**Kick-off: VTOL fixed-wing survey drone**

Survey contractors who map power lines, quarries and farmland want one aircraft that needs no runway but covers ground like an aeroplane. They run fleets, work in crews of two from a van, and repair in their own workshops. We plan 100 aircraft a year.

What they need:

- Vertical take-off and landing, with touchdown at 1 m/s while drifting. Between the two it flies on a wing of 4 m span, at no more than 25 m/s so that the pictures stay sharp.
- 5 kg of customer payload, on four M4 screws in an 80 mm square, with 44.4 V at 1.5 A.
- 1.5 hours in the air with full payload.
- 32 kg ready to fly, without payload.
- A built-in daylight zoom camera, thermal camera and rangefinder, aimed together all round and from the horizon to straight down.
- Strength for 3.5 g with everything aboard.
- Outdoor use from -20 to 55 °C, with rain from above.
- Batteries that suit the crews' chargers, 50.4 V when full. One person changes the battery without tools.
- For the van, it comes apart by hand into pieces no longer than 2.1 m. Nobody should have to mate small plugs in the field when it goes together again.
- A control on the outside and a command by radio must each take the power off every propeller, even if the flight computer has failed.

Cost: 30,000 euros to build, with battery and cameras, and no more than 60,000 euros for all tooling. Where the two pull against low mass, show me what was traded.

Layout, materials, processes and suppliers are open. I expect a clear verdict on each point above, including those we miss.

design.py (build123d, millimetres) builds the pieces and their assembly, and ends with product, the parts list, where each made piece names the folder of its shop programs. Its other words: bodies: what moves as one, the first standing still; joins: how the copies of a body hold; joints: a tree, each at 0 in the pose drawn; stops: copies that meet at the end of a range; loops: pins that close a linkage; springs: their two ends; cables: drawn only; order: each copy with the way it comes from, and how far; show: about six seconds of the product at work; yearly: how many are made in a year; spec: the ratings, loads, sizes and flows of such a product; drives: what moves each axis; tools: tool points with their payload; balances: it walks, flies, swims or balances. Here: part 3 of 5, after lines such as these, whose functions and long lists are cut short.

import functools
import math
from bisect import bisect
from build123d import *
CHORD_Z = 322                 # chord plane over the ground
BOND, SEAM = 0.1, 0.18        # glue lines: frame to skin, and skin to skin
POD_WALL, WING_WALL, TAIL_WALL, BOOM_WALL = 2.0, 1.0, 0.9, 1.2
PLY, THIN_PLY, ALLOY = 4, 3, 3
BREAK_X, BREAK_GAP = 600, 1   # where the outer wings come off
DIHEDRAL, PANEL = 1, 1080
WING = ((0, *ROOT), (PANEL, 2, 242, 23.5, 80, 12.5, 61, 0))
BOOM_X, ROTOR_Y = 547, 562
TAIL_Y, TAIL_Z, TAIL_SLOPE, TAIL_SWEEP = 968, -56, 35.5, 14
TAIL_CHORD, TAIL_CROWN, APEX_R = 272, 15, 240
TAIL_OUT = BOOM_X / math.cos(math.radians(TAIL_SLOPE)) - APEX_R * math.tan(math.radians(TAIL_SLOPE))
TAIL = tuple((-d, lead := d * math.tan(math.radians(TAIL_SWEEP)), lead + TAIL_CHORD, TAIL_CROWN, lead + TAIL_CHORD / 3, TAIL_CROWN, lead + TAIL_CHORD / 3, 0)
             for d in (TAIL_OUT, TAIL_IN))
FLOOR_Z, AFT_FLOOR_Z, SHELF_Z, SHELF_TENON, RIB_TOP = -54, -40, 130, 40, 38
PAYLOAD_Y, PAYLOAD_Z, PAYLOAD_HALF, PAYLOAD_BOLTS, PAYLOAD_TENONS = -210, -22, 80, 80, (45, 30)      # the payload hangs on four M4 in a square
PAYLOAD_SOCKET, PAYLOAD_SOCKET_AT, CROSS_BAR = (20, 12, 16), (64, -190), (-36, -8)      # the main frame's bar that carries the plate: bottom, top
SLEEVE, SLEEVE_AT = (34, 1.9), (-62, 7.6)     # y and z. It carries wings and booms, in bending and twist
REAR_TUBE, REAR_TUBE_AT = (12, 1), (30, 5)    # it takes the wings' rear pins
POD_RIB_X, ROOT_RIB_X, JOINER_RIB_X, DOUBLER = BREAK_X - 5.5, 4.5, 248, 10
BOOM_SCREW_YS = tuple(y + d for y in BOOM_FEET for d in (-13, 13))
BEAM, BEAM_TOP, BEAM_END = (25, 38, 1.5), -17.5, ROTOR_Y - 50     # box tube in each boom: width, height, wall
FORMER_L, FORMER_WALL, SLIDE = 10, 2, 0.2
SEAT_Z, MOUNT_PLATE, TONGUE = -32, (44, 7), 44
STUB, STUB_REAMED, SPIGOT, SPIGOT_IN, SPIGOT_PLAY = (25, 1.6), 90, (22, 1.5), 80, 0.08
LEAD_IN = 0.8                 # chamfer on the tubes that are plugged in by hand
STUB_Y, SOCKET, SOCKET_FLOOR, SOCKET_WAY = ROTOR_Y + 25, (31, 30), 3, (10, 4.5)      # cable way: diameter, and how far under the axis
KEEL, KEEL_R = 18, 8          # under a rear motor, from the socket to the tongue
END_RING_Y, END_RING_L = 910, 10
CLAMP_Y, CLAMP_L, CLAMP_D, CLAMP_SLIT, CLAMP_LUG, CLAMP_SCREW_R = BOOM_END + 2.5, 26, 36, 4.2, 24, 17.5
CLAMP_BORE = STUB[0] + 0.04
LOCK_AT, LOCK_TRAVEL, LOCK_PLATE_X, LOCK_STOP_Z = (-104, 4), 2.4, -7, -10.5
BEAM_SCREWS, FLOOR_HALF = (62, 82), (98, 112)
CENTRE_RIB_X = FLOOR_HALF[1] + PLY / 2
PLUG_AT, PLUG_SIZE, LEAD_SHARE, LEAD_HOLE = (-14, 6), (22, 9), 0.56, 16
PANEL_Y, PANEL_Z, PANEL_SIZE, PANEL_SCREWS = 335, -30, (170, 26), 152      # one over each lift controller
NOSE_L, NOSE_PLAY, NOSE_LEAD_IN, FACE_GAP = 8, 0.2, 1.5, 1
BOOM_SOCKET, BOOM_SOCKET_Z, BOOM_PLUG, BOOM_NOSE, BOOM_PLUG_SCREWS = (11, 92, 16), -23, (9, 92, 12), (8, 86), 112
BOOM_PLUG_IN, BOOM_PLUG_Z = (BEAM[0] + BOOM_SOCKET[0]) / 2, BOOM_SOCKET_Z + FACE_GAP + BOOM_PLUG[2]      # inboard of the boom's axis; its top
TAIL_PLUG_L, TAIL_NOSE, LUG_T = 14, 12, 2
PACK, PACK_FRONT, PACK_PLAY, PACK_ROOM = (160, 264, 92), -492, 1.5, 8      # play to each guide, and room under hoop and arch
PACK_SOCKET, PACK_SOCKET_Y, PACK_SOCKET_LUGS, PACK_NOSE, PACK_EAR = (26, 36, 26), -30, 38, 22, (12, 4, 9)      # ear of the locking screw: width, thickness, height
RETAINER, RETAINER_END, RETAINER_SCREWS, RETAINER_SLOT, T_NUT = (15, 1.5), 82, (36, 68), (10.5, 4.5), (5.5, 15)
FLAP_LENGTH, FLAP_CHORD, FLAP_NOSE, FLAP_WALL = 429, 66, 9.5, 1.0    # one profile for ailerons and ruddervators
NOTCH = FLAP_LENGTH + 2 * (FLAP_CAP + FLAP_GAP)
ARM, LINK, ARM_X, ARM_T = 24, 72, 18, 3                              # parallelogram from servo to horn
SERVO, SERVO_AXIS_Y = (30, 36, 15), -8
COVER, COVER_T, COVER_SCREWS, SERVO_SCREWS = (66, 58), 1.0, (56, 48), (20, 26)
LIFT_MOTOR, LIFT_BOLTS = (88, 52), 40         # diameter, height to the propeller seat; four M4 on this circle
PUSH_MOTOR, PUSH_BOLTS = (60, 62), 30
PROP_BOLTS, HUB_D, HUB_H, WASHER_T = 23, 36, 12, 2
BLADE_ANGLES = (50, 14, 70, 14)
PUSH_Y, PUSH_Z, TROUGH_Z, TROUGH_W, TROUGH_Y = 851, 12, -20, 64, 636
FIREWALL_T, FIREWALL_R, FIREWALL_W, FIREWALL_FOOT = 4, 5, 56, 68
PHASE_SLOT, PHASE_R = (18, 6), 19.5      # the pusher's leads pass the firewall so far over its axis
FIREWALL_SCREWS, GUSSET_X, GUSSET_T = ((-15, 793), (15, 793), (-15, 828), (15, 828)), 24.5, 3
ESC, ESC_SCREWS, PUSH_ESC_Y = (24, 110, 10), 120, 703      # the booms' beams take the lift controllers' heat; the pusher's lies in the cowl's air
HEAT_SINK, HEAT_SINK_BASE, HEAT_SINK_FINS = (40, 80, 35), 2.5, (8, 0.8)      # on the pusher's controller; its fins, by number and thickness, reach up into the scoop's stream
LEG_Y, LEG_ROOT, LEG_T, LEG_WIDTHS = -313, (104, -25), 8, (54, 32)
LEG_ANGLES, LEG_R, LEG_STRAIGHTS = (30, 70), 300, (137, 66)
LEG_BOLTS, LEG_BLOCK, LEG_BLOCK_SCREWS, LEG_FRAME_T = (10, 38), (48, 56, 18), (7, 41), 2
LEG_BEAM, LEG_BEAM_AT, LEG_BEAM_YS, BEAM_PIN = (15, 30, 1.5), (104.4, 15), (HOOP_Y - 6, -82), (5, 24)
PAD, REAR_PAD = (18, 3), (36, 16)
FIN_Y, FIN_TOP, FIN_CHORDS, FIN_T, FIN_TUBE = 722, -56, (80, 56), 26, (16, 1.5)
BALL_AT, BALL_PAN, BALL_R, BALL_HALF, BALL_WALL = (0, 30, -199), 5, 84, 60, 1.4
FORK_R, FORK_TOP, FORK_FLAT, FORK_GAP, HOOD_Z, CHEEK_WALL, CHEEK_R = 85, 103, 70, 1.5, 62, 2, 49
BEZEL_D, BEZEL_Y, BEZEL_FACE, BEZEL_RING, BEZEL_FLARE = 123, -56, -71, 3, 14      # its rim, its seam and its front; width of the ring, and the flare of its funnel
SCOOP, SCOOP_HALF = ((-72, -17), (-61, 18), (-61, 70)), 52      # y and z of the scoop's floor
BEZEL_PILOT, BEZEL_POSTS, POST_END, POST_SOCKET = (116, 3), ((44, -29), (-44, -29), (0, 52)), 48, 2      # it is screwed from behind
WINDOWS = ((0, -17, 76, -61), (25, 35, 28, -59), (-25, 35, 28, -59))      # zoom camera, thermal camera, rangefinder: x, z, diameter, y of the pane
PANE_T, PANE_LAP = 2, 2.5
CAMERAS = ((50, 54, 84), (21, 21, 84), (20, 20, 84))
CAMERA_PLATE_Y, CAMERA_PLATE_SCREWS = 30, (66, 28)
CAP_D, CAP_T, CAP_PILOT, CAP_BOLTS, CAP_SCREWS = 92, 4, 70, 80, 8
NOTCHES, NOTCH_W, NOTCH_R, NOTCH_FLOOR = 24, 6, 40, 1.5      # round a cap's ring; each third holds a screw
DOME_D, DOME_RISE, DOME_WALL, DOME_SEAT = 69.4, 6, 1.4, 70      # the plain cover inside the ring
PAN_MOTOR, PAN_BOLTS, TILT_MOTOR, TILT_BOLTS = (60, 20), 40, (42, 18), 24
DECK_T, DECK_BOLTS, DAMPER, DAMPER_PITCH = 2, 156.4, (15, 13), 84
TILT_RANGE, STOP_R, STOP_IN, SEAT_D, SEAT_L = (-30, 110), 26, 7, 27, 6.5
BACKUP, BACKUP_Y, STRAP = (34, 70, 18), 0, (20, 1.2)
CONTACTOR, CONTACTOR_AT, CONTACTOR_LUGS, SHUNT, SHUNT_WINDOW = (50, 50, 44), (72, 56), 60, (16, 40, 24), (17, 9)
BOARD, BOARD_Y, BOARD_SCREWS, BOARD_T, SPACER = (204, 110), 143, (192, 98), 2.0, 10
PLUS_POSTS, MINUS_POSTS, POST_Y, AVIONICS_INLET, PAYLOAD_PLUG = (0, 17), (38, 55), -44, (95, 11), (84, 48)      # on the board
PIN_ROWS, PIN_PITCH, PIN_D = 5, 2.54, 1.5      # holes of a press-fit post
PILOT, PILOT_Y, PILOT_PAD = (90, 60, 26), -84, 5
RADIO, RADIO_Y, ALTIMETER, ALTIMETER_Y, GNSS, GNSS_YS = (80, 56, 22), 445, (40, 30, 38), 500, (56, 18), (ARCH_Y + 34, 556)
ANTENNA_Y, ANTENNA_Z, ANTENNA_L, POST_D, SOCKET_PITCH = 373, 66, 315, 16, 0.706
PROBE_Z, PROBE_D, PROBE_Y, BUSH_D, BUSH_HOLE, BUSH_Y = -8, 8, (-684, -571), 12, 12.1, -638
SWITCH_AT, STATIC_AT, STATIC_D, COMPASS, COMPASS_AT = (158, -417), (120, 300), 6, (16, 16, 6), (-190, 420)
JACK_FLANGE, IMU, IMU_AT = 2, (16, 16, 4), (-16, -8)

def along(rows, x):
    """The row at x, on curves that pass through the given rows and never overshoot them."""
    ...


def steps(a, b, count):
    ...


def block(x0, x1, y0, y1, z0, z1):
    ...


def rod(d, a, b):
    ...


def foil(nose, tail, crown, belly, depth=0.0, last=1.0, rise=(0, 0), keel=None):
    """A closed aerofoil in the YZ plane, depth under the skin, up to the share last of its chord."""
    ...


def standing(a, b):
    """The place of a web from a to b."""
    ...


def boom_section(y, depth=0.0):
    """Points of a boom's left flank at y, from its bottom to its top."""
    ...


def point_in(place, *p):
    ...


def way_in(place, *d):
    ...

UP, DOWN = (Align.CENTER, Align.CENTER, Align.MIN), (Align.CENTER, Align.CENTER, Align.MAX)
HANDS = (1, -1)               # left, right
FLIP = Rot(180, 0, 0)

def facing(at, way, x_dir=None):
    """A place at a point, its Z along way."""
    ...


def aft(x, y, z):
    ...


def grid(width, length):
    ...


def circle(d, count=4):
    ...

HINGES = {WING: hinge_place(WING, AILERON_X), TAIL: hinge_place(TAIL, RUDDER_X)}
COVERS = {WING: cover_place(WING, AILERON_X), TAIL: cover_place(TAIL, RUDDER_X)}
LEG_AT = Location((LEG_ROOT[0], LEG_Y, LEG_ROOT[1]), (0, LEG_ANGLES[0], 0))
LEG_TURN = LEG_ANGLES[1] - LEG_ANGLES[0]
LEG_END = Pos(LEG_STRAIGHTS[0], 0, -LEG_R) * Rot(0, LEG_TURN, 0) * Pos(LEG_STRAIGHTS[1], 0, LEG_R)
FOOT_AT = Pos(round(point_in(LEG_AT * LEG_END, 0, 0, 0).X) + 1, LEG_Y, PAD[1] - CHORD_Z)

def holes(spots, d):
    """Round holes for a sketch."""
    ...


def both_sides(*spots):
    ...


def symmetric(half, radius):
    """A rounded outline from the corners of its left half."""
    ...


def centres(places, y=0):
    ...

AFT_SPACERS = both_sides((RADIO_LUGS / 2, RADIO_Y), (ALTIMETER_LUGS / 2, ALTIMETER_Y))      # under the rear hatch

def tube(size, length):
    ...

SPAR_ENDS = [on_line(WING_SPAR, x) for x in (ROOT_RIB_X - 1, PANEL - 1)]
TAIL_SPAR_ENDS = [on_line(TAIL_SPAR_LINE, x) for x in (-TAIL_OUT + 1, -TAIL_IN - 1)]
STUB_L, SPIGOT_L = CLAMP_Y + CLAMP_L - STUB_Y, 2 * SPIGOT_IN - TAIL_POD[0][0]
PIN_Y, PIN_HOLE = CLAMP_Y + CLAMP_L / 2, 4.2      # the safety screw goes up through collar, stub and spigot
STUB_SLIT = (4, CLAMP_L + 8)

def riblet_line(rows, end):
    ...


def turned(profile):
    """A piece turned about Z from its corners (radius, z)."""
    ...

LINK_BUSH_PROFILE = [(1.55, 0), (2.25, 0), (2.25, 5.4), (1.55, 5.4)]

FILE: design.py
def make_servo_frame():
    with BuildPart() as frame:
        with BuildSketch():
            RectangleRounded(COVER[0] + 12, COVER[1] + 12, 8)
            RectangleRounded(46, SERVO[1] + 4, 3, mode=Mode.SUBTRACT)
        extrude(amount=2)
        with Locations(*grid(*COVER_SCREWS)):
            Cylinder(3.5, 8, align=UP)
            Cylinder(0.85, 8, align=UP, mode=Mode.SUBTRACT)
    return frame.part


def make_servo_cover():
    with BuildPart() as cover:
        with BuildSketch():
            RectangleRounded(*COVER, 4)
            add(holes(centres(grid(*COVER_SCREWS)), 2.6) + holes(centres(grid(*SERVO_SCREWS)), 2.9), mode=Mode.SUBTRACT)
            with Locations((ARM_X, SERVO_AXIS_Y)):
                RectangleRounded(ARM_T + 2, 24, 1, mode=Mode.SUBTRACT)
        extrude(amount=-COVER_T)
    return cover.part


# ================================================================ booms and tail couplings
BEAM_BOTTOM = BEAM_TOP - BEAM[1]
# Holes in a boom's beam: point, direction, diameter
BEAM_HOLES = ([((0, y, BEAM_TOP), (0, 0, -1), 5.5) for y in BOOM_SCREW_YS] + [((0, y, BEAM_BOTTOM), (0, 0, 1), 10) for y in BOOM_SCREW_YS]
              + [((0, k * (ROTOR_Y - y), BEAM_TOP), (0, 0, -1), 4.5) for k in (-1, 1) for y in BEAM_SCREWS]
              + [((BEAM[0] / 2, k * PANEL_Y + j * pitch / 2, PANEL_Z), (-1, 0, 0), 2.3) for k in (-1, 1) for j in (-1, 1) for pitch in (ESC_SCREWS, PANEL_SCREWS)])


def make_boom_beam():
    with BuildPart() as beam:
        with BuildSketch(Plane.XZ):
            with Locations((0, BEAM_TOP - BEAM[1] / 2)):
                Rectangle(*BEAM[:2])
                Rectangle(BEAM[0] - 2 * BEAM[2], BEAM[1] - 2 * BEAM[2], mode=Mode.SUBTRACT)
        extrude(amount=BEAM_END, both=True)
        add([rod(d, at, Vector(at) + Vector(way) * 4) for at, way, d in BEAM_HOLES], mode=Mode.SUBTRACT)
    return beam.part


def make_boom_former():
    """Bonded to the skins, it closes round the beam."""
    flank = [(p.X, p.Z) for p in boom_section(0, BOOM_WALL + BOND + 0.03)[:6]]
    with BuildPart() as former:
        with BuildSketch():
            with BuildLine():
                Spline(*((-x, z) for x, z in flank[:0:-1]), *flank)
                Line(flank[-1], (-flank[-1][0], flank[-1][1]))
            make_face()
            with Locations((0, BEAM_TOP - BEAM[1] / 2)):
                RectangleRounded(*(side + 2 * (SLIDE + FORMER_WALL) for side in BEAM[:2]), FORMER_WALL + 1)
                Rectangle(*(side + 2 * SLIDE for side in BEAM[:2]), mode=Mode.SUBTRACT)
            with Locations((0, flank[2][1] + 1)):      # over the keel's tape
                Rectangle(60, 10, align=(Align.CENTER, Align.MAX), mode=Mode.SUBTRACT)
        extrude(amount=FORMER_L / 2, both=True)
    return former.part


def make_boom_end_ring():
    """Carries the end of the boom's skin, and slides on the tail stub."""
    flank = [(p.X, p.Z) for p in boom_section(END_RING_Y, BOOM_WALL + BOND)]
    with BuildPart() as ring:
        with BuildSketch():
            with BuildLine():
                Spline(*flank, *((-x, z) for x, z in flank[-2:0:-1]), periodic=True)
            make_face()
            add(holes([(0, TAIL_Z)], STUB[0] + 2 * SLIDE), mode=Mode.SUBTRACT)
        extrude(amount=END_RING_L / 2, both=True)
    return ring.part


TONGUE_W, TONGUE_H = BEAM[0] - 2 * BEAM[2] - 0.2, BEAM[1] - 2 * BEAM[2] - 0.2
TONGUE_TOP, TONGUE_Y = BEAM_TOP - BEAM[2] - SEAT_Z, ROTOR_Y - BEAM_END - 2
SOCKET_Z, SOCKET_END = TAIL_Z - SEAT_Z, ROTOR_Y - STUB_Y
SOCKET_FACE = SOCKET_END + SOCKET_FLOOR
SHAFT_RELIEFS = (16, 8)       # front, rear


def mount_outline(rear):
    half = MOUNT_PLATE[0] / 2
    corners = [(SOCKET[0] / 2, SOCKET_END - SOCKET[1]), (SOCKET[0] / 2, SOCKET_FACE - 8), (half, SOCKET_FACE + 1)] if rear else [(half, -half)]
    return symmetric(corners + [(half, half + 2), (TONGUE_W / 2, TONGUE_Y - 6), (TONGUE_W / 2, TONGUE_Y + TONGUE + 2)], 6.5)


def motor_mount(rear):
    """The motor's seat, with a tongue in the beam; the rear one also has the tail stub's socket, and a keel that carries the tail."""
    end, keel = SOCKET_FACE, TONGUE_TOP - TONGUE_H
    sole = [(end, keel)] if rear else [(TONGUE_Y, keel), (TONGUE_Y, -MOUNT_PLATE[1]), (end, -MOUNT_PLATE[1])]
    with BuildPart() as mount:
        with BuildSketch(Plane.YZ):
            Polygon((-80, 0), (TONGUE_Y, 0), (TONGUE_Y, TONGUE_TOP), (120, TONGUE_TOP), (120, keel), *sole,
                    (end, SOCKET_Z - SOCKET[0] / 2), (-80, SOCKET_Z - SOCKET[0] / 2), align=None)
        extrude(amount=30, both=True)
        extrude(mount_outline(rear), 50, both=True, mode=Mode.INTERSECT)
        with Locations(*circle(LIFT_BOLTS)):
            Hole(2.25, 10)
        Hole(SHAFT_RELIEFS[rear] / 2, -keel)
        add([rod(4, (0, y, TONGUE_TOP), (0, y, TONGUE_TOP - 13)) for y in BEAM_SCREWS], mode=Mode.SUBTRACT)
        add([rod(14, (-20, y, -11.5), (20, y, -11.5)) for y in BEAM_SCREWS], mode=Mode.SUBTRACT)
        if rear:
            with BuildSketch(Plane.XY.offset(-MOUNT_PLATE[1])):
                with Locations(*both_sides((KEEL / 2 + 20, (end + TONGUE_Y) / 2))):
                    RectangleRounded(40, TONGUE_Y - end, KEEL_R)
            extrude(amount=-30, mode=Mode.SUBTRACT)
            add(rod(STUB[0] + 0.1, (0, SOCKET_END, SOCKET_Z), (0, -80, SOCKET_Z)), mode=Mode.SUBTRACT)
            add(rod(SOCKET_WAY[0], (0, end, SOCKET_Z - SOCKET_WAY[1]), (0, SOCKET_END, SOCKET_Z - SOCKET_WAY[1])), mode=Mode.SUBTRACT)
    return mount.part


def make_front_motor_mount():
    return motor_mount(False)


def make_rear_motor_mount():
    return motor_mount(True)


def make_tail_stub():
    """Z runs aft and Y outboard. Its slit is longer than the collar, so that the collar closes it on the spigot."""
    with BuildPart() as stub:
        add(tube(STUB, STUB_L))
        add(rod(SPIGOT[0], (0, 0, STUB_L - STUB_REAMED), (0, 0, STUB_L)), mode=Mode.SUBTRACT)
        with BuildSketch(Plane.XZ):
            with Locations((0, STUB_L)):
                SlotOverall(2 * STUB_SLIT[1], STUB_SLIT[0], rotation=90)
        extrude(amount=-20, mode=Mode.SUBTRACT)
        add(rod(PIN_HOLE, (-20, 0, PIN_Y - STUB_Y), (20, 0, PIN_Y - STUB_Y)), mode=Mode.SUBTRACT)
    return stub.part


SPIGOT_Y = TAIL_Y + SPIGOT_IN - SPIGOT_L
SPIGOT_FIT = CLAMP_Y + CLAMP_L + 1 - SPIGOT_Y      # so far it is turned down to slide in the stub


def make_tail_spigot():
    with BuildPart() as spigot:
        add(tube(SPIGOT, SPIGOT_L))
        add(tube((SPIGOT[0] + 2, 1 + SPIGOT_PLAY / 2), SPIGOT_FIT), mode=Mode.SUBTRACT)
        chamfer(spigot.faces().sort_by(Axis.Z)[0].outer_wire().edges(), LEAD_IN)
        add(rod(PIN_HOLE, (0, 0, PIN_Y - SPIGOT_Y), (0, 20, PIN_Y - SPIGOT_Y)), mode=Mode.SUBTRACT)
    return spigot.part


def clamp_outline():
    half = CLAMP_D / 2
    with BuildSketch() as outline:
        Polygon((-half, -half), (half, -half), (half, CLAMP_LUG), (-half, CLAMP_LUG), align=None)
        fillet(outline.vertices().group_by(Axis.Y)[0], 13)
        fillet(outline.vertices().group_by(Axis.Y)[-1], 3)
    return outline.sketch


def make_tail_clamp():
    """X is up. The red lever draws the slit shut; the safety screw goes in from below."""
    with BuildPart() as clamp:
        extrude(clamp_outline(), CLAMP_L)
        Hole(CLAMP_BORE / 2)
        with Locations((0, CLAMP_LUG, 0)):
            Box(CLAMP_SLIT, 2 * CLAMP_LUG, 2 * CLAMP_L, mode=Mode.SUBTRACT)
        add([rod(d, (0, CLAMP_SCREW_R, CLAMP_L / 2), (x, CLAMP_SCREW_R, CLAMP_L / 2)) for d, x in ((5.5, 20), (5, -20))], mode=Mode.SUBTRACT)
        add(rod(4, (0, 0, CLAMP_L / 2), (-30, 0, CLAMP_L / 2)), mode=Mode.SUBTRACT)
    return clamp.part


def make_hub_washer():
    with BuildPart() as washer:
        with BuildSketch():
            Circle(HUB_D / 2)
            Circle(5, mode=Mode.SUBTRACT)
            with Locations(*circle(PROP_BOLTS)):
                Circle(1.7, mode=Mode.SUBTRACT)
        extrude(amount=WASHER_T)
    return washer.part


def make_firewall():
    """Z is the pusher's axis, aft, and Y points down to the foot."""
    foot = PUSH_Z - TROUGH_Z
    with BuildPart() as firewall:
        with BuildSketch(Plane.YZ) as side:
            Polygon((-FIREWALL_W, 0), (foot, 0), (foot, -FIREWALL_FOOT), (foot - FIREWALL_T, -FIREWALL_FOOT), (foot - FIREWALL_T, -FIREWALL_T), (-FIREWALL_W, -FIREWALL_T), align=None)
            for corner, r in (((foot, 0), FIREWALL_R + FIREWALL_T), ((foot - FIREWALL_T, -FIREWALL_T), FIREWALL_R)):
                fillet(side.vertices().sort_by_distance((*corner, 0))[0], r)
        extrude(amount=FIREWALL_W / 2, both=True)
        with BuildSketch():
            Circle(FIREWALL_W / 2)
            Rectangle(FIREWALL_W, foot + 1, align=(Align.CENTER, Align.MIN))
        extrude(amount=-FIREWALL_FOOT, mode=Mode.INTERSECT)
        with Locations(*circle(PUSH_BOLTS)):
            Hole(2.25, 6)
        Hole(6, 6)
        with BuildSketch():
            with Locations((0, -PHASE_R)):
                SlotOverall(*PHASE_SLOT)
        extrude(amount=-FIREWALL_T, mode=Mode.SUBTRACT)
        add([rod(4.5, (x, foot, y - PUSH_Y), (x, foot - 6, y - PUSH_Y)) for x, y in FIREWALL_SCREWS], mode=Mode.SUBTRACT)
    return firewall.part


def make_gusset():
    """Welded into the firewall's corner. X points down to the foot, and Y aft."""
    foot, corner = PUSH_Z - TROUGH_Z - FIREWALL_T, FIREWALL_R + 1
    with BuildPart() as gusset:
        with BuildSketch():
            Polygon((foot, -FIREWALL_T - corner), (foot - corner, -FIREWALL_T), (-6, -FIREWALL_T), (-6, -FIREWALL_T - 4), (foot - 4, 4 - FIREWALL_FOOT), (foot, 4 - FIREWALL_FOOT), align=None)
        extrude(amount=GUSSET_T / 2, both=True)
    return gusset.part


# ================================================================ legs
def leg_half_width(x):
    return (LEG_WIDTHS[0] + (LEG_WIDTHS[1] - LEG_WIDTHS[0]) * max(x - LEG_BLOCK[0], 0) / (LEG_END.position.X - LEG_BLOCK[0])) / 2


def make_front_leg():
    bend = lambda turn, n: Pos(LEG_STRAIGHTS[0], 0, -LEG_R) * Rot(0, turn, 0) * Pos(0, 0, LEG_R + n)
    flat = lambda place: (place.position.X, place.position.Z)
    end = LEG_END.position.X + LEG_T
    with BuildPart() as leg:
        with BuildSketch(Plane.XZ):
            with BuildLine():
                for n in (-LEG_T / 2, LEG_T / 2):
                    Line((0, n), flat(bend(0, n)))
                    ThreePointArc(*(flat(bend(turn, n)) for turn in steps(0, LEG_TURN, 2)))
                    Line(flat(bend(LEG_TURN, n)), flat(LEG_END * Pos(0, 0, n)))
                Line((0, -LEG_T / 2), (0, LEG_T / 2))
                Line(*(flat(LEG_END * Pos(0, 0, n)) for n in (-LEG_T / 2, LEG_T / 2)))
            make_face()
        extrude(amount=LEG_WIDTHS[0], both=True)
        with BuildSketch():
            edge = [(x, leg_half_width(x)) for x in (-1, LEG_BLOCK[0], end)]
            Polygon(*((x, -y) for x, y in edge), *edge[::-1], align=None)
        extrude(amount=200, both=True, mode=Mode.INTERSECT)
        with Locations(*((x, 0) for x in LEG_BOLTS)):
            Cylinder(3.3, 2 * LEG_T, mode=Mode.SUBTRACT)
    return leg.part


def make_leg_block():
    length, width, height = LEG_BLOCK
    with BuildPart() as socket:
        with BuildSketch():
            with Locations((length / 2, 0)):
                RectangleRounded(length, width, 2)
        extrude(amount=-height)
        with Locations(*((x, 0) for x in LEG_BOLTS)):
            Hole(3)
        add([rod(5, (x, k * width / 2, -height / 2), (x, k * (width / 2 - 15), -height / 2)) for x in LEG_BLOCK_SCREWS for k in (-1, 1)], mode=Mode.SUBTRACT)
    return socket.part


def make_shoe():
    with BuildPart() as shoe:
        with BuildSketch():
            RectangleRounded(PAD[0] + 2, 52, 8)
        with BuildSketch(Plane((-4.6, 0, 16))):
            RectangleRounded(LEG_T + 5, 38, 3)
        loft()
        with Locations(FOOT_AT.inverse() * LEG_AT * LEG_END * Pos(BOND, 0, 0)):
            Box(40, 2 * leg_half_width(LEG_END.position.X - 12) + BOND, LEG_T + 2 * BOND, align=(Align.MAX, Align.CENTER, Align.CENTER), mode=Mode.SUBTRACT)
    return shoe.part


# ================================================================ gimbal, about the ball's centre
def cap_place(hand):
    return facing((hand * FORK_FLAT, 0, 0), (hand, 0, 0), (0, 1, 0))


def stop_spot(x, turn):
    return point_in(Rot(turn, 0, 0), x, 0, -STOP_R)


def fork_body(depth):
    with BuildPart() as body:
        Sphere(FORK_R - depth, rotation=(0, 0, 90), arc_size2=0, align=None)
        Cylinder(FORK_R - depth, FORK_TOP + depth, rotation=(0, 0, 90), align=UP)
        half, flat = BALL_HALF + FORK_GAP + depth, FORK_FLAT - CHEEK_WALL * (depth > 0)
        add(block(-half, half, -100, 100, -100, HOOD_Z + depth), mode=Mode.SUBTRACT)
        add(rod(2 * (BALL_R + FORK_GAP + depth), (-half, 0, 0), (half, 0, 0)), mode=Mode.SUBTRACT)
        for hand in HANDS:      # the cheeks rise from the caps' seats in a cone
            with Locations(facing((hand * flat, 0, 0), (hand, 0, 0), (0, 0, -1))):
                Cone(CHEEK_R + depth / 2, CHEEK_R + depth / 2 + 30, 20, align=UP, mode=Mode.SUBTRACT)
    return body.part


def make_gimbal_fork():
    bosses = [rod(6, point_in(cap_place(hand) * p, 0, 0, 1), point_in(cap_place(hand) * p, 0, 0, -10)) for hand in HANDS for p in circle(CAP_BOLTS, CAP_SCREWS)]
    with BuildPart() as fork:
        add(fork_body(0))
        add(fork_body(BALL_WALL).cut(*bosses), mode=Mode.SUBTRACT)
        with Locations(*(p * Pos(0, 0, FORK_TOP) for p in circle(DECK_BOLTS))):
            Cylinder(6, 12, align=DOWN)
            Hole(1.15, 10)
        for hand, bore in zip(HANDS, (MOTOR_WAY, 22)):
            with Locations(cap_place(hand)):
                Cylinder(CAP_PILOT / 2 + 0.15, CHEEK_WALL + 1, align=DOWN, mode=Mode.SUBTRACT)
                Cylinder(bore / 2, 12, align=DOWN, mode=Mode.SUBTRACT)
                with Locations(*circle(CAP_BOLTS, CAP_SCREWS)):
                    Cylinder(0.85, 6.5, align=DOWN, mode=Mode.SUBTRACT)
        with BuildSketch(Plane.YZ.offset(-BALL_HALF)):      # the tilt stop's track, 3 degrees past the range
            with BuildLine(mode=Mode.PRIVATE) as track:
                CenterArc((0, 0), STOP_R, TILT_RANGE[0] - 93, TILT_RANGE[1] - TILT_RANGE[0] + 6)
            SlotArc(track.edges()[0], 3.6)
        extrude(amount=-6, mode=Mode.SUBTRACT)
    return fork.part


def ball_body(depth):
    with BuildPart() as body:
        Sphere(BALL_R - depth, rotation=(-90, 0, 0))
        add(block(depth - BALL_HALF, BALL_HALF - depth, -100, 100, -100, 100), mode=Mode.INTERSECT)
    return body.part


PLATE_SCREW_SPOTS = centres(grid(*CAMERA_PLATE_SCREWS))
MOTOR_WAY, ROTOR_FACE = TILT_MOTOR[0] + 4, FORK_FLAT - 2 - TILT_MOTOR[1]
WINDOW_PLACES = [facing((x, y, z), (0, -1, 0), (0, 0, 1)) for x, z, _, y in WINDOWS]
FLARE = math.tan(math.radians(BEZEL_FLARE))


def make_front_ball_shell():
    """The bezel. It sits on a pilot in the ball's mouth, and its three posts reach back to the screws."""
    pilot, end = BEZEL_PILOT[0] / 2 - 0.2, BEZEL_PILOT[1]
    ring = WINDOWS[0][2] / 2 + BEZEL_RING
    with BuildPart() as bezel:
        add(ball_body(0))
        add(rod(BEZEL_D, (0, BEZEL_FACE, 0), (0, BEZEL_Y, 0)), mode=Mode.INTERSECT)
        with Locations(facing((0, BEZEL_Y, 0), (0, 1, 0), (0, 0, 1))):
            add(turned([(0, 0), (pilot, 0), (pilot, end - 0.6), (pilot - 0.6, end), (pilot - 1.8, end), (pilot - 1.8, 1), (0, 1)]))
        with BuildPart(mode=Mode.SUBTRACT):
            with BuildSketch(Plane.YZ):
                Polygon(*SCOOP, (-BALL_R, SCOOP[-1][1]), (-BALL_R, SCOOP[0][1]), align=None)
            extrude(amount=SCOOP_HALF, both=True)
            add(turned([(0, -2), (ring - 2 * FLARE, -2), (ring + 30 * FLARE, 30), (0, 30)]).moved(WINDOW_PLACES[0]), mode=Mode.SUBTRACT)
        for place, (_, _, d, y), face in zip(WINDOW_PLACES, WINDOWS, (BEZEL_FACE, SCOOP[-1][0], SCOOP[-1][0])):
            seat, bore, depth = d / 2 + BOND, d / 2 - PANE_LAP, y - face + 0.5
            add(turned([(0, -9), (bore, -9), (bore, -PANE_T - BOND), (seat, -PANE_T - BOND), (seat, 0.5), (seat + FLARE * depth, depth), (0, depth)]).moved(place), mode=Mode.SUBTRACT)
        add([rod(7, (x, BEZEL_Y, z), (x, POST_END, z)) for x, z in BEZEL_POSTS])
        add([rod(2.3, (x, POST_END - 10, z), (x, POST_END, z)) for x, z in BEZEL_POSTS], mode=Mode.SUBTRACT)
    return bezel.part


def d_shaft(d, x0, x1):
    """The tilt motor's shaft, with its flat."""
    return rod(d, (x0, 0, 0), (x1, 0, 0)) & block(x0, x1, -d, d, -d, d / 2 - 1)


def make_rear_ball_shell():
    """The tilt motor lies in a well in its left side, the bearing in its right."""
    well = ROTOR_FACE - 0.5
    posts = [rod(10.4, (x, POST_END - POST_SOCKET, z), (x, 100, z)) for x, z in BEZEL_POSTS]
    posts += [rod(8, (x, CAMERA_PLATE_Y + DECK_T, z), (x, 100, z)) for x, z in PLATE_SCREW_SPOTS]
    posts += [rod(MOTOR_WAY + 4, (well - 2, 0, 0), (100, 0, 0)), rod(22, (well - 8, 0, 0), (100, 0, 0)), rod(SEAT_D + 4, (SEAT_L + 1.5 - BALL_HALF, 0, 0), (-100, 0, 0)),
              rod(9, stop_spot(STOP_IN + 1.5 - BALL_HALF, 0), stop_spot(-100, 0)), block(-100, 100, -100, BEZEL_Y + BEZEL_PILOT[1] + 1, -100, 100)]
    with BuildPart() as shell:
        add(ball_body(0))
        add(ball_body(BALL_WALL).cut(*posts), mode=Mode.SUBTRACT)
        add(block(-100, 100, BEZEL_Y, 100, -100, 100), mode=Mode.INTERSECT)
        add(rod(BEZEL_PILOT[0], (0, BEZEL_Y, 0), (0, BEZEL_Y + BEZEL_PILOT[1] + 1, 0)), mode=Mode.SUBTRACT)
        for x, z in BEZEL_POSTS:
            add([rod(d, (x, y0, z), (x, y1, z)) for d, y0, y1 in ((7.6, POST_END - POST_SOCKET, POST_END), (3.4, POST_END, POST_END + 3), (6.4, POST_END + 3, 100))], mode=Mode.SUBTRACT)
        add([rod(2.3, (x, CAMERA_PLATE_Y, z), (x, CAMERA_PLATE_Y + 12, z)) for x, z in PLATE_SCREW_SPOTS], mode=Mode.SUBTRACT)
        add([rod(MOTOR_WAY, (well, 0, 0), (100, 0, 0)), d_shaft(12.1, well - 10, well + 1)], mode=Mode.SUBTRACT)
        with Locations(facing((-BALL_HALF, 0, 0), (-1, 0, 0))):
            CounterBoreHole(11, SEAT_D / 2 + BOND, SEAT_L, 10)
        add(rod(3 + BOND, stop_spot(-BALL_HALF, 0), stop_spot(STOP_IN - BALL_HALF, 0)), mode=Mode.SUBTRACT)
    return shell.part


# Seat of a 6802 bearing, 15 x 24 x 5, 0.02 tight
SEAT_BORE = 23.98
BEARING_SLEEVE_PROFILE = [(SEAT_BORE / 2 + 0.3, 0), (SEAT_BORE / 2, -0.3), (SEAT_BORE / 2, -5), (11, -5), (11, -SEAT_L), (SEAT_D / 2, -SEAT_L), (SEAT_D / 2, 0)]


def make_bearing_sleeve():
    return turned(BEARING_SLEEVE_PROFILE)


def camera_screws():
    return [(x + k * size[0] / 4, z + k * size[1] / 4) for (x, z, *_), size in zip(WINDOWS, CAMERAS) for k in (-1, 1)]


def make_camera_plate():
    with BuildPart() as plate:
        with BuildSketch():
            add(symmetric([(24, -44), (38, -22), (38, 46)], 5))
            add(holes(PLATE_SCREW_SPOTS, 3.3) + holes(camera_screws(), 2.9) + holes([(0, 15)], 9), mode=Mode.SUBTRACT)
        extrude(amount=-DECK_T)
    return plate.part


CAP_RIM = [(CAP_PILOT / 2 - 0.5, -2), (CAP_PILOT / 2, -1.5), (CAP_PILOT / 2, 0), (CAP_D / 2, 0), (CAP_D / 2, CAP_T - 1.5), (CAP_D / 2 - 1.5, CAP_T), (0, CAP_T)]
AXLE_L, AXLE_D = FORK_FLAT - BALL_HALF, 15.01      # k5 in the 6802 bearing
MOTOR_CAP_PROFILE = [(0, -2)] + CAP_RIM
AXLE_BORE, AXLE_HOLE, AXLE_HOLE_Z, MOTOR_HOLE, RIM_HOLE = 9, 5, -5.5, 2.9, 2.6
AXLE = [(7, -AXLE_L - 7), (AXLE_D / 2, -AXLE_L - 6.5), (AXLE_D / 2, -AXLE_L), (8.8, -AXLE_L), (8.8, -2)]
AXLE_CAP_PROFILE = [(0, AXLE[0][1])] + AXLE + CAP_RIM


def side_cap(profile):
    """Its notched ring frames the seat of the dome."""
    with BuildPart() as cap:
        add(turned(profile))
        with BuildSketch(Plane.XY.offset(NOTCH_FLOOR)):
            Circle(DOME_SEAT / 2)
            with Locations(*circle(2 * NOTCH_R - NOTCH_W, NOTCHES)):
                SlotCenterToCenter(NOTCH_W, NOTCH_W)
        extrude(amount=CAP_T, mode=Mode.SUBTRACT)
        with Locations(*circle(CAP_BOLTS, CAP_SCREWS)):
            Cylinder(RIM_HOLE / 2, 10, mode=Mode.SUBTRACT)
    return cap.part


def make_motor_cap():
    with BuildPart() as cap:
        add(side_cap(MOTOR_CAP_PROFILE))
        with Locations(*circle(TILT_BOLTS)):
            Hole(MOTOR_HOLE / 2)
    return cap.part


def make_axle_cap():
    with BuildPart() as cap:
        add(side_cap(AXLE_CAP_PROFILE))
        Hole(AXLE_BORE / 2)
        add(rod(AXLE_HOLE, (0, 0, AXLE_HOLE_Z), (0, -12, AXLE_HOLE_Z)), mode=Mode.SUBTRACT)      # cable way
    return cap.part


def make_cap_dome():
    """Bonded into a cap's ring, it covers the tilt motor's screws."""
    rim, wall, edge = DOME_D / 2, DOME_WALL, CAP_T - NOTCH_FLOOR
    radius = (rim ** 2 + DOME_RISE ** 2) / (2 * DOME_RISE)
    with BuildPart() as dome:
        with BuildSketch(Plane.XZ):
            with BuildLine():
                RadiusArc((0, edge + DOME_RISE), (rim, edge), radius)
                Polyline((rim, edge), (rim, 0), (rim - 4, 0), (rim - 4, edge - 0.2))
                RadiusArc((rim - 4, edge - 0.2), (0, edge + DOME_RISE - wall), -radius)
                Line((0, edge + DOME_RISE - wall), (0, edge + DOME_RISE))
            make_face()
        revolve(axis=Axis.Z)
    return dome.part


def make_fork_deck():
    with BuildPart() as deck:
        with BuildSketch():
            Circle(FORK_R - 0.5)
            add(holes(centres(circle(DECK_BOLTS)), 3.3) + holes(centres(circle(PAN_BOLTS)), 3.4) + holes([(0, 0)], 7.2), mode=Mode.SUBTRACT)
            add(holes(both_sides((57, 0)) + [(0, -57)], 38), mode=Mode.SUBTRACT)
        extrude(amount=DECK_T)
    return deck.part


def make_gimbal_plate():
    with BuildPart() as plate:
        with BuildSketch():
            RectangleRounded(DAMPER_PITCH + 18, DAMPER_PITCH + 18, 9)
            with PolarLocations(DAMPER_PITCH / 2 + 18, 4):
                Circle(26, mode=Mode.SUBTRACT)
            add(holes(centres(grid(DAMPER_PITCH, DAMPER_PITCH)) + centres(circle(PAN_BOLTS)), 3.4) + holes([(0, 0)], 12.6), mode=Mode.SUBTRACT)
        extrude(amount=ALLOY)
    return plate.part


def make_power_board():
    with BuildPart() as board:
        with BuildSketch():
            Rectangle(*BOARD)
            add(holes(centres(grid(*BOARD_SCREWS)), 3.2), mode=Mode.SUBTRACT)
            with Locations(*((x, POST_Y) for x in PLUS_POSTS + MINUS_POSTS)):
                with GridLocations(PIN_PITCH, PIN_PITCH, PIN_ROWS, PIN_ROWS):
                    Circle(PIN_D / 2, mode=Mode.SUBTRACT)
        extrude(amount=BOARD_T)
    return board.part


# ================================================================ bought parts
CAP_HEADS = {2.5: (4.5, 2), 3: (5.5, 2.5), 4: (7, 3), 5: (8.5, 4), 6: (10, 5)}      # ISO 4762: head, key
BUTTON_HEADS = {2.5: (4.7, 1.5, 1.5), 3: (5.7, 1.65, 2), 4: (7.6, 2.2, 2.5), 5: (9.5, 2.75, 3)}      # ISO 7380: head, height, key
PAN_HEADS = {2.2: (4.2, 1.8), 2.9: (5.5, 2.4)}
NUTS = {3: (5.5, 4), 6: (10, 7), 12: (18, 6)}


def screw(d, length, head, height, key, dome=0.0):
    with BuildPart() as piece:
        Cylinder(head / 2, height, align=UP)
        if dome:
            fillet(piece.edges().sort_by(Axis.Z)[-1], dome)
        Cylinder(d / 2, length, align=DOWN)
        with BuildSketch(Plane.XY.offset(height)):
            if key:
                RegularPolygon(key / 2, 6, major_radius=False)
            else:
                Rectangle(head * 0.45, 0.6)
                Rectangle(0.6, head * 0.45)
        extrude(amount=-height / 2, mode=Mode.SUBTRACT)
    return piece.part


def make_screw(name):
    kind, size = name.split()
    d, length = map(float, size.lstrip("M").split("x"))
    if kind == "ISO4762":
        return screw(d, length, CAP_HEADS[d][0], d, CAP_HEADS[d][1])
    if kind == "ISO7380":
        return screw(d, length, *BUTTON_HEADS[d], BUTTON_HEADS[d][1] * 0.8)
    return screw(d, length, *PAN_HEADS[d], 0, PAN_HEADS[d][1] / 2)


def make_nut(d):
    with BuildPart() as nut:
        with BuildSketch():
            RegularPolygon(NUTS[d][0] / 2, 6, major_radius=False)
            Circle(d / 2, mode=Mode.SUBTRACT)
        extrude(amount=NUTS[d][1])
    return nut.part


def make_ring(outside, bore, height):
    return tube((outside, (outside - bore) / 2), height)


def make_disc(d, height):
    with BuildPart() as disc:
        Cylinder(d / 2, height, align=UP)
    return disc.part


def make_insert():
    with BuildPart() as insert:
        Cylinder(2.5, 8, align=DOWN)
        Hole(2)
    return insert.part


def make_foot_pad(size):
    with BuildPart() as pad:
        Cylinder(size[0] / 2, size[1], align=DOWN)
    return pad.part


def make_stator(size, bolts):
    """An outrunner's foot, bearing tube and wound teeth."""
    d, h = size
    with BuildPart() as stator:
        Cylinder(bolts / 2 + 8, 7, align=UP)
        Cylinder(14, h - 15, align=UP)
        with BuildSketch(Plane.XY.offset(10)):
            Circle(d / 2 - 6)
            with PolarLocations(d / 2 - 6, 12):
                Rectangle(d / 4, 2.5, mode=Mode.SUBTRACT)
        extrude(amount=h - 27)
        Hole(6.03)
        with Locations(*circle(bolts)):
            Cylinder(2, 7, align=UP, mode=Mode.SUBTRACT)
    return stator.part


def make_bell(size):
    """Its vented magnet bell, shaft and propeller seat."""
    d, h = size
    with BuildPart() as bell:
        add(turned([(0, 1), (6, 1), (6, h - 14.9), (d / 2 - 5.5, h - 14.9), (d / 2 - 5.5, 8), (d / 2, 8), (d / 2, h - 13), (d / 2 - 3, h - 10),
                    (HUB_D / 2, h - 8), (HUB_D / 2, h), (5, h), (5, h + 8), (0, h + 8)]))
        with Locations(Pos(0, 0, h - 16)):
            with PolarLocations((d + HUB_D) / 4 - 2, 6):
                Cylinder((d - HUB_D) / 4 - 3, 10, align=UP, mode=Mode.SUBTRACT)
        with Locations(*(p * Pos(0, 0, h) for p in circle(PROP_BOLTS))):
            Hole(1.5, 9)
    return bell.part


def make_propeller(size, hand):
    """Two blades; hand 1 pulls toward +Z when it turns anticlockwise."""
    d, pitch, coning, blade = size
    sections = []
    for share in steps(blade[0][0], 0.88, 10) + [0.94, 1]:
        chord, thick, ahead = along(blade, share)
        r = share * d / 2
        twist = math.degrees(math.atan(pitch / (2 * math.pi * r))) * min((share / 0.24) ** 2, 1)
        place = Location((r, 0, HUB_H / 2 + max(r - 40, 0) * math.tan(math.radians(coning))), (-twist, 0, 0))
        sections.append(foil(-ahead * chord, (1 - ahead) * chord, 0.7 * thick, 0.3 * thick).moved(place))
    with BuildPart() as propeller:
        Cylinder(HUB_D / 2, HUB_H, rotation=(0, 0, 90), align=UP)
        with PolarLocations(0, 2):
            add(Solid.make_loft(sections))
        Hole(5.05)
        with Locations(*circle(PROP_BOLTS)):
            Hole(1.6)
        if hand > 0:
            mirror(about=Plane.XZ, mode=Mode.REPLACE)
    return propeller.part


def make_controller():
    with BuildPart() as controller:
        Box(*ESC, align=UP)
        fillet(controller.edges().filter_by(Axis.Y).group_by(Axis.Z)[-1], 1.5)
        with BuildSketch():
            SlotCenterToCenter(ESC_SCREWS, 10, rotation=90)
            add(holes([(0, k * ESC_SCREWS / 2) for k in (-1, 1)], 3.2), mode=Mode.SUBTRACT)
        extrude(amount=2)
    return controller.part


def make_heat_sink():
    (width, length, height), (count, fin) = HEAT_SINK, HEAT_SINK_FINS
    with BuildPart() as sink:
        Box(width, length, HEAT_SINK_BASE, align=UP)
        with GridLocations((width - fin) / (count - 1), 0, count, 1):
            Box(fin, length, height, align=UP)
    return sink.part


def make_servo_case():
    with BuildPart() as case:
        Box(*SERVO, align=UP)
        fillet(case.edges().filter_by(Axis.X), 1.5)
        add(rod(6.1, (5, SERVO_AXIS_Y, SERVO[2] / 2), (20, SERVO_AXIS_Y, SERVO[2] / 2)), mode=Mode.SUBTRACT)
        with Locations(*grid(*SERVO_SCREWS)):
            Cylinder(1.25, 4, align=UP, mode=Mode.SUBTRACT)
    return case.part


def make_servo_arm():
    """The 25-tooth output spline and its arm."""
    with BuildPart() as arm:
        with BuildSketch(Plane.YZ.offset(ARM_X)):
            Circle(5.5)
            with Locations((0, -ARM / 2)):
                SlotCenterToCenter(ARM, 8, rotation=90)
            add(holes([(0, -ARM)], 3.1), mode=Mode.SUBTRACT)
        extrude(amount=ARM_T / 2, both=True)
        add(rod(6, (5.1, 0, 0), (ARM_X, 0, 0)))
    return arm.part


def make_pushrod():
    with BuildPart() as link:
        add(rod(3, (0, 4, 0), (0, LINK - 4, 0)))
        for y, way in ((0, 1), (LINK, -1)):
            add([rod(8.5, (-2.5, y, 0), (2.5, y, 0)), rod(4.8, (0, y, 0), (0, y + way * 16, 0))])
            add(rod(4.6, (-3, y, 0), (3, y, 0)), mode=Mode.SUBTRACT)
    return link.part


def make_lever_screw(d, length):
    with BuildPart() as lever:
        Cylinder(d / 2 + 2.5, 10, align=UP)
        Cylinder(d / 2, length, align=DOWN)
        with BuildSketch(Plane.YZ):
            with Locations((12, 11)):
                SlotOverall(28, 7, rotation=18)
        extrude(amount=2.5, both=True)
    return lever.part


def make_thumb_screw(length):
    return turned([(0, -length), (2, -length), (2, 0), (4, 0), (4, 6), (8, 6), (8, 9.5), (0, 9.5)])


def make_t_nut():
    barrel, flange = T_NUT
    return turned([(2, -1), (flange / 2, -1), (flange / 2, 0), (barrel / 2, 0), (barrel / 2, PLY - 0.2), (2, PLY - 0.2)])


def make_gimbal_stator(size, bolts, tap):
    """A pancake motor's base, on z = 0, and its wound core."""
    with BuildPart() as stator:
        Cylinder(size[0] / 2, 6, align=UP)
        Cylinder(size[0] / 2 - 4, size[1] - 6.1, align=UP)
        Hole(6.3)
        with Locations(*circle(bolts)):
            Cylinder(tap / 2, 6, align=UP, mode=Mode.SUBTRACT)
    return stator.part


def gimbal_bell(size):
    d, h = size
    return turned([(4, h), (d / 2, h), (d / 2, 6.5), (d / 2 - 3.7, 6.5), (d / 2 - 3.7, h - 6), (4, h - 6)])


def make_pan_rotor():
    with BuildPart() as rotor:
        add(gimbal_bell(PAN_MOTOR))
        with Locations(*(p * Pos(0, 0, PAN_MOTOR[1]) for p in circle(PAN_BOLTS))):
            Hole(1.5, 5)
    return rotor.part


def make_tilt_rotor():
    with BuildPart() as rotor:
        add(gimbal_bell(TILT_MOTOR))
        add(d_shaft(12, TILT_MOTOR[1] - 1, TILT_MOTOR[1] + 10).moved(Rot(0, -90, 0)))
        Hole(4)
    return rotor.part

def make_slip_ring():
    return turned([(0, 2), (12, 2), (12, 0), (6.2, 0), (6.2, -15), (3.55, -15), (3.55, -4), (0, -4)])


def make_unit(size, taps=(), tap=3, lugs=0, bore=3.4):
    """A boxed unit on z = 0, with tapped holes in its base or two lugs."""
    with BuildPart() as unit:
        Box(*size, align=UP)
        fillet(unit.edges().filter_by(Axis.Z), 3)
        if lugs:
            with BuildSketch():
                SlotCenterToCenter(lugs, 10)
                add(holes(both_sides((lugs / 2, 0)), bore), mode=Mode.SUBTRACT)
            extrude(amount=LUG_T)
        for spot_ in taps:
            with Locations(spot_):
                Cylinder(tap / 2, 7, align=UP, mode=Mode.SUBTRACT)
    return unit.part


def make_autopilot():
    with BuildPart() as pilot:
        add(make_unit((*PILOT[:2], 12)))
        with BuildSketch(Plane.XY.offset(12)):
            RectangleRounded(40, 40, 6)
        extrude(amount=PILOT[2] - 12, taper=8)
        with Locations((0, 0, 12)):
            with GridLocations(66, 13, 2, 4):
                Box(14, 6, 5, align=DOWN, mode=Mode.SUBTRACT)      # keyed sockets
    return pilot.part


def camera_taps(k):
    return [(j * CAMERAS[k][0] / 4, j * CAMERAS[k][1] / 4) for j in (-1, 1)]


def make_camera(k):
    width, height, length = CAMERAS[k]
    with BuildPart() as camera:
        add(make_unit((width, height, length - 26), camera_taps(k), 2.5))
        Cylinder(width / 2 - 1, length, align=UP)
        with Locations(*camera_taps(k)):
            Cylinder(1.25, 7, align=UP, mode=Mode.SUBTRACT)
    return camera.part


def make_damper():
    d, h = DAMPER
    with BuildPart() as damper:
        add(turned([(0, 0), (d / 2, 0), (d / 2, 2), (d / 2 - 2, h / 2), (d / 2, h - 2), (d / 2, h), (0, h)]))
        with Locations((0, 0, 0), (0, 0, h)):
            Cylinder(1.5, 11, mode=Mode.SUBTRACT)
    return damper.part


def make_grommet(bore, hole, grip):
    return turned([(bore / 2, -grip / 2 - 2), *((hole / 2 + lip, k * (grip / 2 + z)) for k in (-1, 1) for lip, z in ((1, 2), (1, 0), (0, 0))[::-k]), (bore / 2, grip / 2 + 2)])


def make_firewall_grommet():
    with BuildPart() as grommet:
        for grow, z0, z1, mode in ((0, 0, FIREWALL_T, Mode.ADD), (3, -1.5, 0, Mode.ADD), (-2, -1.5, FIREWALL_T, Mode.SUBTRACT)):
            with BuildSketch(Plane.XY.offset(z0)):
                SlotOverall(PHASE_SLOT[0] + grow, PHASE_SLOT[1] + grow)
            extrude(amount=z1 - z0, mode=mode)
    return grommet.part


def make_spacer():
    with BuildPart() as spacer:
        with BuildSketch():
            RegularPolygon(2.75, 6, major_radius=False)
            Circle(1.5, mode=Mode.SUBTRACT)
        extrude(amount=SPACER)
    return spacer.part


def make_pack():
    with BuildPart() as pack:
        add(make_unit(PACK))
        with BuildSketch(Plane((0, PACK[1] / 2, 52))):      # handle
            RectangleRounded(100, 44, 10)
            RectangleRounded(90, 34, 5, mode=Mode.SUBTRACT)
        extrude(amount=16)
    return pack.part


def make_strap():
    width, thickness = STRAP
    with BuildPart() as strap:
        with BuildSketch(Plane.XZ):
            with Locations((0, (BACKUP[2] - PLY) / 2)):
                Rectangle(BACKUP[0] + 2 * thickness, BACKUP[2] + PLY + 2 * thickness)
                Rectangle(BACKUP[0], BACKUP[2] + PLY, mode=Mode.SUBTRACT)
        extrude(amount=width / 2, both=True)
    return strap.part


def make_plug(length):
    with BuildPart() as body:
        with BuildSketch():
            RectangleRounded(*PLUG_SIZE, 2)
        extrude(amount=length)
    return body.part


def make_boom_socket():
    with BuildPart() as socket:
        add(make_unit(BOOM_SOCKET))
        Box(*(side + 2 * NOSE_PLAY for side in BOOM_NOSE), NOSE_L + 1, align=UP, mode=Mode.SUBTRACT)
    return socket.part


def make_boom_plug():
    """Its lugs lie on z = 0."""
    with BuildPart() as body:
        Box(*BOOM_NOSE, BOOM_PLUG[2] + FACE_GAP + NOSE_L, align=UP)
        chamfer(body.edges().group_by(Axis.Z)[-1], NOSE_LEAD_IN)
        Box(*BOOM_PLUG, align=UP)
        with BuildSketch():
            SlotCenterToCenter(BOOM_PLUG_SCREWS, BOOM_PLUG[0], rotation=90)
            add(holes([(0, k * BOOM_PLUG_SCREWS / 2) for k in (-1, 1)], 3.3), mode=Mode.SUBTRACT)
        extrude(amount=LUG_T)
    return body.part


def make_tail_plug():
    """Its body is bonded at the bottom of the stub's reamed bore."""
    body, nose, tip = (SPIGOT[0] - BOND) / 2, TAIL_NOSE / 2, FACE_GAP + NOSE_L
    return turned([(0, -TAIL_PLUG_L), (body - 0.5, -TAIL_PLUG_L), (body, 0.5 - TAIL_PLUG_L), (body, 0), (nose, 0), (nose, tip - NOSE_LEAD_IN), (nose - NOSE_LEAD_IN, tip), (0, tip)])


def make_tail_socket():
    body, bore = (SPIGOT[0] - BOND) / 2 - SPIGOT[1], TAIL_NOSE / 2 + NOSE_PLAY
    return turned([(0, NOSE_L + 1), (bore, NOSE_L + 1), (bore, 1), (bore + 1, 0), (body, 0), (body, PLUG_L), (0, PLUG_L)])


PACK_FACE, PACK_SCREW_Z = -PACK_SOCKET[1] / 2, PACK_SOCKET[2] + PACK_EAR[2]


def pack_ear(length):
    """The ear on top of the pack's plug or socket, from the face where they meet."""
    with BuildPart() as ear:
        with BuildSketch(Plane.XZ.offset(-PACK_FACE)):
            with Locations((0, PACK_SCREW_Z - PACK_EAR[2] / 2)):
                SlotCenterToCenter(PACK_EAR[2], PACK_EAR[0], rotation=90)
        extrude(amount=-length)
        split(bisect_by=Plane.XY.offset(PACK_SOCKET[2] - 1))
    return ear.part


def make_pack_socket():
    with BuildPart() as socket:
        add([make_unit(PACK_SOCKET, lugs=PACK_SOCKET_LUGS, bore=4.5), pack_ear(2 * PACK_EAR[1])])
        with Locations(facing((0, PACK_FACE, PACK_SOCKET[2] / 2), (0, 1, 0))):
            Box(*2 * [PACK_NOSE + 2 * NOSE_PLAY], NOSE_L + 1, align=UP, mode=Mode.SUBTRACT)
        add(rod(4, (0, PACK_FACE, PACK_SCREW_Z), (0, 0, PACK_SCREW_Z)), mode=Mode.SUBTRACT)
    return socket.part


def make_pack_plug():
    """On the pack's own leads; it is drawn in the socket's frame."""
    width, length, height = PACK_SOCKET
    with BuildPart() as body:
        with Locations(facing((0, PACK_FACE, height / 2), (0, 1, 0))):
            Box(PACK_NOSE, PACK_NOSE, NOSE_L, align=UP)
        chamfer(body.edges().group_by(Axis.Y)[-1], NOSE_LEAD_IN)
        add([block(-width / 2, width / 2, PACK_FACE - length, PACK_FACE, 0.5, height), pack_ear(-PACK_EAR[1])])
        add(rod(4.5, (0, PACK_FACE, PACK_SCREW_Z), (0, PACK_FACE - length, PACK_SCREW_Z)), mode=Mode.SUBTRACT)
    return body.part


def make_current_sensor():
    """Both plus leads pass through its window."""
    with BuildPart() as sensor:
        add(make_unit(SHUNT))
        with BuildSketch(Plane.XZ):
            with Locations((0, SHUNT[2] / 2)):
                SlotOverall(*SHUNT_WINDOW, rotation=90)
        extrude(amount=SHUNT[1], both=True, mode=Mode.SUBTRACT)
    return sensor.part


def make_antenna():
    """Its base is the nut of an SMA plug."""
    return turned([(0, 7), (3.175, 7), (3.175, 0), (10, 0), (10, 50), (9, 54), (9, 200), (4.5, ANTENNA_L - 3), (2, ANTENNA_L), (0, ANTENNA_L)])


def make_antenna_jack():
    """An SMA jack, 1/4-36, over its flange; below it its shank, and the ferrule of its cable."""
    top = JACK_FLANGE + 6
    return turned([(0, -18), (2, -18), (2, -8), (3.175, -8), (3.175, 0), (POST_D / 2, 0), (POST_D / 2, JACK_FLANGE), (3.175, JACK_FLANGE), (3.175, top),
                   (2.3, top), (2.3, top - 2), (0.6, top - 2), (0.6, top - 5), (0, top - 5)])


def make_static_port():
    return turned([(0.5, -14), (1.5, -14), (1.5, -6), (STATIC_D / 2, -6), (STATIC_D / 2, 0), (6, 0), (5, 0.6), (0.5, 0.6)])


def make_probe():
    length = PROBE_Y[1] - PROBE_Y[0]
    return turned([(0, 0), (PROBE_D / 2, 0), (PROBE_D / 2, length - 16), (1.8, length), (0.8, length), (0.8, length - 20), (0, length - 20)])


def make_gnss_antenna():
    with BuildPart() as puck:
        Cylinder(GNSS[0] / 2, GNSS[1], align=UP)
        fillet(puck.edges().sort_by(Axis.Z)[-1], 8)
    return puck.part


def make_arming_switch():
    return turned([(0, -26), (6, -26), (6, 0), (8, 0), (8, 9), (6, 11), (0, 11)])


# ================================================================ where everything stands
def sided(place, hand, flat=False):
    """A place on the left, taken to either side. On the right the piece's own X is turned round, or its Z if it is flat."""
    if hand > 0:
        return place
    at, x, z = (Vector(-v.X, v.Y, v.Z) for v in (place.position, way_in(place, 1, 0, 0), way_in(place, 0, 0, 1)))
    return facing(at, -z if flat else z, x if flat else -x)


def pair(place, flat=False):
    return [sided(place, hand, flat) for hand in HANDS]


def each(places, spots, z=0.0, turn=Location()):
    """All spots on all places, lifted by z."""
    return [place * spot_ * Pos(0, 0, z) * turn for place in places for spot_ in spots]


def frame_at(y):
    return standing((-1, y), (1, y))


def rib_at(x, z=0.0):
    return Pos(0, 0, z) * standing((x, 0), (x, 1))


def along_line(ends):
    return facing(ends[0], ends[1] - ends[0])


DATUM, HERE = Pos(0, 0, CHORD_Z), Location()
SPANWISE = Plane.YZ.location
WING_X = BREAK_X + BREAK_GAP
WING_AT = Location((WING_X, 0, 0), (0, -DIHEDRAL, 0))
TAIL_AT = Location((BOOM_X, TAIL_Y, TAIL_Z), (0, TAIL_SLOPE, 0))
APEX_AT = Pos(0, TAIL_Y, point_in(TAIL_AT, -TAIL_OUT, 0, -APEX_R).Z)
WINGS, TAILS = pair(WING_AT), pair(TAIL_AT)
TAIL_CORES = [TAILS[0], TAILS[1] * Rot(0, 180, 0)]
WING_SPARS, TAIL_SPARS = pair(WING_AT * along_line(SPAR_ENDS)), pair(TAIL_AT * along_line(TAIL_SPAR_ENDS))
TAIL_RIBLETS = [TAIL_AT * Pos(way_in(HINGES[TAIL], k * (NOTCH + THIN_PLY + 0.2), 0, 0)) * standing(*riblet_line(TAIL, 1)) for k in (-1, 0)]
LOCKS = [Location((hand * (POD_RIB_X - ALLOY / 2), *LOCK_AT), (0, 0, turn)) for hand, turn in zip(HANDS, (0, 180))]
LOCK_PINS, REAR_PINS = (pair(facing((WING_X + ROOT_RIB_X - ALLOY / 2, *at), (-1, 0, 0))) for at in (LOCK_AT, REAR_TUBE_AT))
PLUG_L = 16
WING_PLUGS, WING_SOCKETS = (pair(facing((BREAK_X, *PLUG_AT), (way, 0, 0), (0, 1, 0))) for way in (1, -1))

SURFACES = ("left aileron", "right aileron", "left ruddervator", "right ruddervator")
FLAPS = pair(WING_AT * HINGES[WING]) + pair(TAIL_AT * HINGES[TAIL])
SERVOS = pair(WING_AT * COVERS[WING]) + pair(TAIL_AT * COVERS[TAIL])
ARMS = [Location(point_in(servo, 0, SERVO_AXIS_Y, SERVO[2] / 2), flap.orientation) for servo, flap in zip(SERVOS, FLAPS)]
EYES = [end * Pos(ARM_X + ARM_T / 2, 0, -ARM) * SPANWISE for ends in zip(ARMS, FLAPS) for end in ends]
BUSH_L = LINK_BUSH_PROFILE[-1][1]
PUSHRODS = [facing(point_in(a, 0, 0, BUSH_L / 2), (x := way_in(a, 0, 0, 1)).cross(b.position - a.position), x) for a, b in zip(EYES[::2], EYES[1::2])]

BOOMS = [Pos(hand * BOOM_X, 0, 0) for hand in HANDS]
ROTORS = ("front left rotor", "front right rotor", "rear left rotor", "rear right rotor")
MOUNTS = [boom * Rot(0, 0, turn) * Pos(0, -ROTOR_Y, SEAT_Z) for turn in (0, 180) for boom in BOOMS]
BELLS = [Location(mount.position, (0, 0, 90 - angle)) for mount, angle in zip(MOUNTS, BLADE_ANGLES)]
LIFT_HUBS = [bell * Pos(0, 0, LIFT_MOTOR[1]) for bell in BELLS]
PUSH_AT = aft(0, PUSH_Y, PUSH_Z)
HUBS = LIFT_HUBS + [PUSH_AT * Pos(0, 0, PUSH_MOTOR[1])]
CONTROLLERS = [boom * facing((BEAM[0] / 2, k * PANEL_Y, PANEL_Z), (1, 0, 0), (0, 0, -1)) for k in (-1, 1) for boom in BOOMS] + [Pos(0, PUSH_ESC_Y, TROUGH_Z)]
PANELS = each(BOOMS, [Pos(0, -2 * PANEL_Y), HERE])
BOOM_PLUGS, BOOM_SOCKETS = ([Pos(hand * (BOOM_X - BOOM_PLUG_IN), SLEEVE_AT[0], z) * FLIP for hand in HANDS] for z in (BOOM_PLUG_Z, BOOM_SOCKET_Z))
FIREWALL_FEET = [Pos(x, y, TROUGH_Z) for x, y in FIREWALL_SCREWS]
CLAMPS = [facing((hand * BOOM_X, PIN_Y - hand * CLAMP_L / 2, TAIL_Z), (0, hand, 0), (0, 0, 1)) for hand in HANDS]
TAIL_LEVERS = [Pos(hand * (BOOM_X + CLAMP_SCREW_R), PIN_Y, TAIL_Z + CLAMP_D / 2) for hand in HANDS]
CAP_ENDS = each(FLAPS, [facing((k * FLAP_LENGTH / 2, 0, 0), (k, 0, 0), (0, 1, 0)) for k in (-1, 1)])

LEG_SIDES = [Pos(0, LEG_Y) * Rot(0, 0, turn) * Pos(0, -LEG_Y) for turn in (0, 180)]
LEGS = [side * LEG_AT for side in LEG_SIDES]
LEG_BLOCKS = [leg * Pos(0, 0, LEG_T / 2 + LEG_BLOCK[2]) for leg in LEGS]
LEG_BEAMS = [Pos(hand * LEG_BEAM_AT[0], 0, LEG_BEAM_AT[1]) for hand in HANDS]
FEET = [side * FOOT_AT for side in LEG_SIDES] + [Pos(0, FIN_Y, REAR_PAD[1] - CHORD_Z)]

BALL = Pos(*BALL_AT) * Rot(0, 0, BALL_PAN)
DECK = BALL * Pos(0, 0, FORK_TOP)
PAN_AT = DECK * Pos(0, 0, DECK_T + PAN_MOTOR[1])
GIMBAL_PLATE = Pos(PAN_AT.position)
DAMPERS = each([GIMBAL_PLATE], grid(DAMPER_PITCH, DAMPER_PITCH), ALLOY)
CAPS = [BALL * cap_place(hand) for hand in HANDS]
TILT_AT = BALL * facing((FORK_FLAT - 2, 0, 0), (-1, 0, 0), (0, 0, -1))
BEARING_AT = BALL * facing((-BALL_HALF, 0, 0), (1, 0, 0))
CAMERA_PLATE = BALL * frame_at(CAMERA_PLATE_Y)
PANES = [BALL * place * Pos(0, 0, -PANE_T) for place in WINDOW_PLACES]
GIMBAL_DRIVER, GIMBAL_DRIVER_AT = (40, 26, 8), DECK * Pos(0, 57, DECK_T)

FLOOR, AFT_FLOOR, SHELF = Pos(0, 0, FLOOR_Z), Pos(0, 0, AFT_FLOOR_Z), Pos(0, 0, SHELF_Z)
SPACERS = each([FLOOR * Pos(0, BOARD_Y)], grid(*BOARD_SCREWS)) + [AFT_FLOOR * Pos(*p) for p in AFT_SPACERS]
BOARD_AT = FLOOR * Pos(0, BOARD_Y, SPACER)
AIRSPEED, AIRSPEED_AT = (24, 30, 12), AFT_FLOOR * Pos(-56, 262)
SIDE_SHELVES = [Pos(0, 0, RIB_TOP + PLY / 2) * Rot(0, turn, 0) for turn in (0, 180)]
PACK_SOCKET_PLACE, BACKUP_PLACE = (Pos(hand * CENTRE_RIB_X, y, RIB_TOP + PLY) for hand, y in zip(HANDS, (PACK_SOCKET_Y, BACKUP_Y)))
SHUNT_AT = PACK_SOCKET_PLACE * Pos(-6, 48)
CONTACTOR_PLACE = FLOOR * Pos(*CONTACTOR_AT)
SOCKET_FEET, CONTACTOR_FEET = ([place * Pos(k * pitch / 2, 0) for k in (-1, 1)] for place, pitch in ((PACK_SOCKET_PLACE, PACK_SOCKET_LUGS), (CONTACTOR_PLACE, CONTACTOR_LUGS)))
PAYLOAD_AT, PAYLOAD_SOCKET_PLACE = Pos(0, PAYLOAD_Y, PAYLOAD_Z), Pos(*PAYLOAD_SOCKET_AT, PAYLOAD_Z + PLY - PAYLOAD_SOCKET[2])
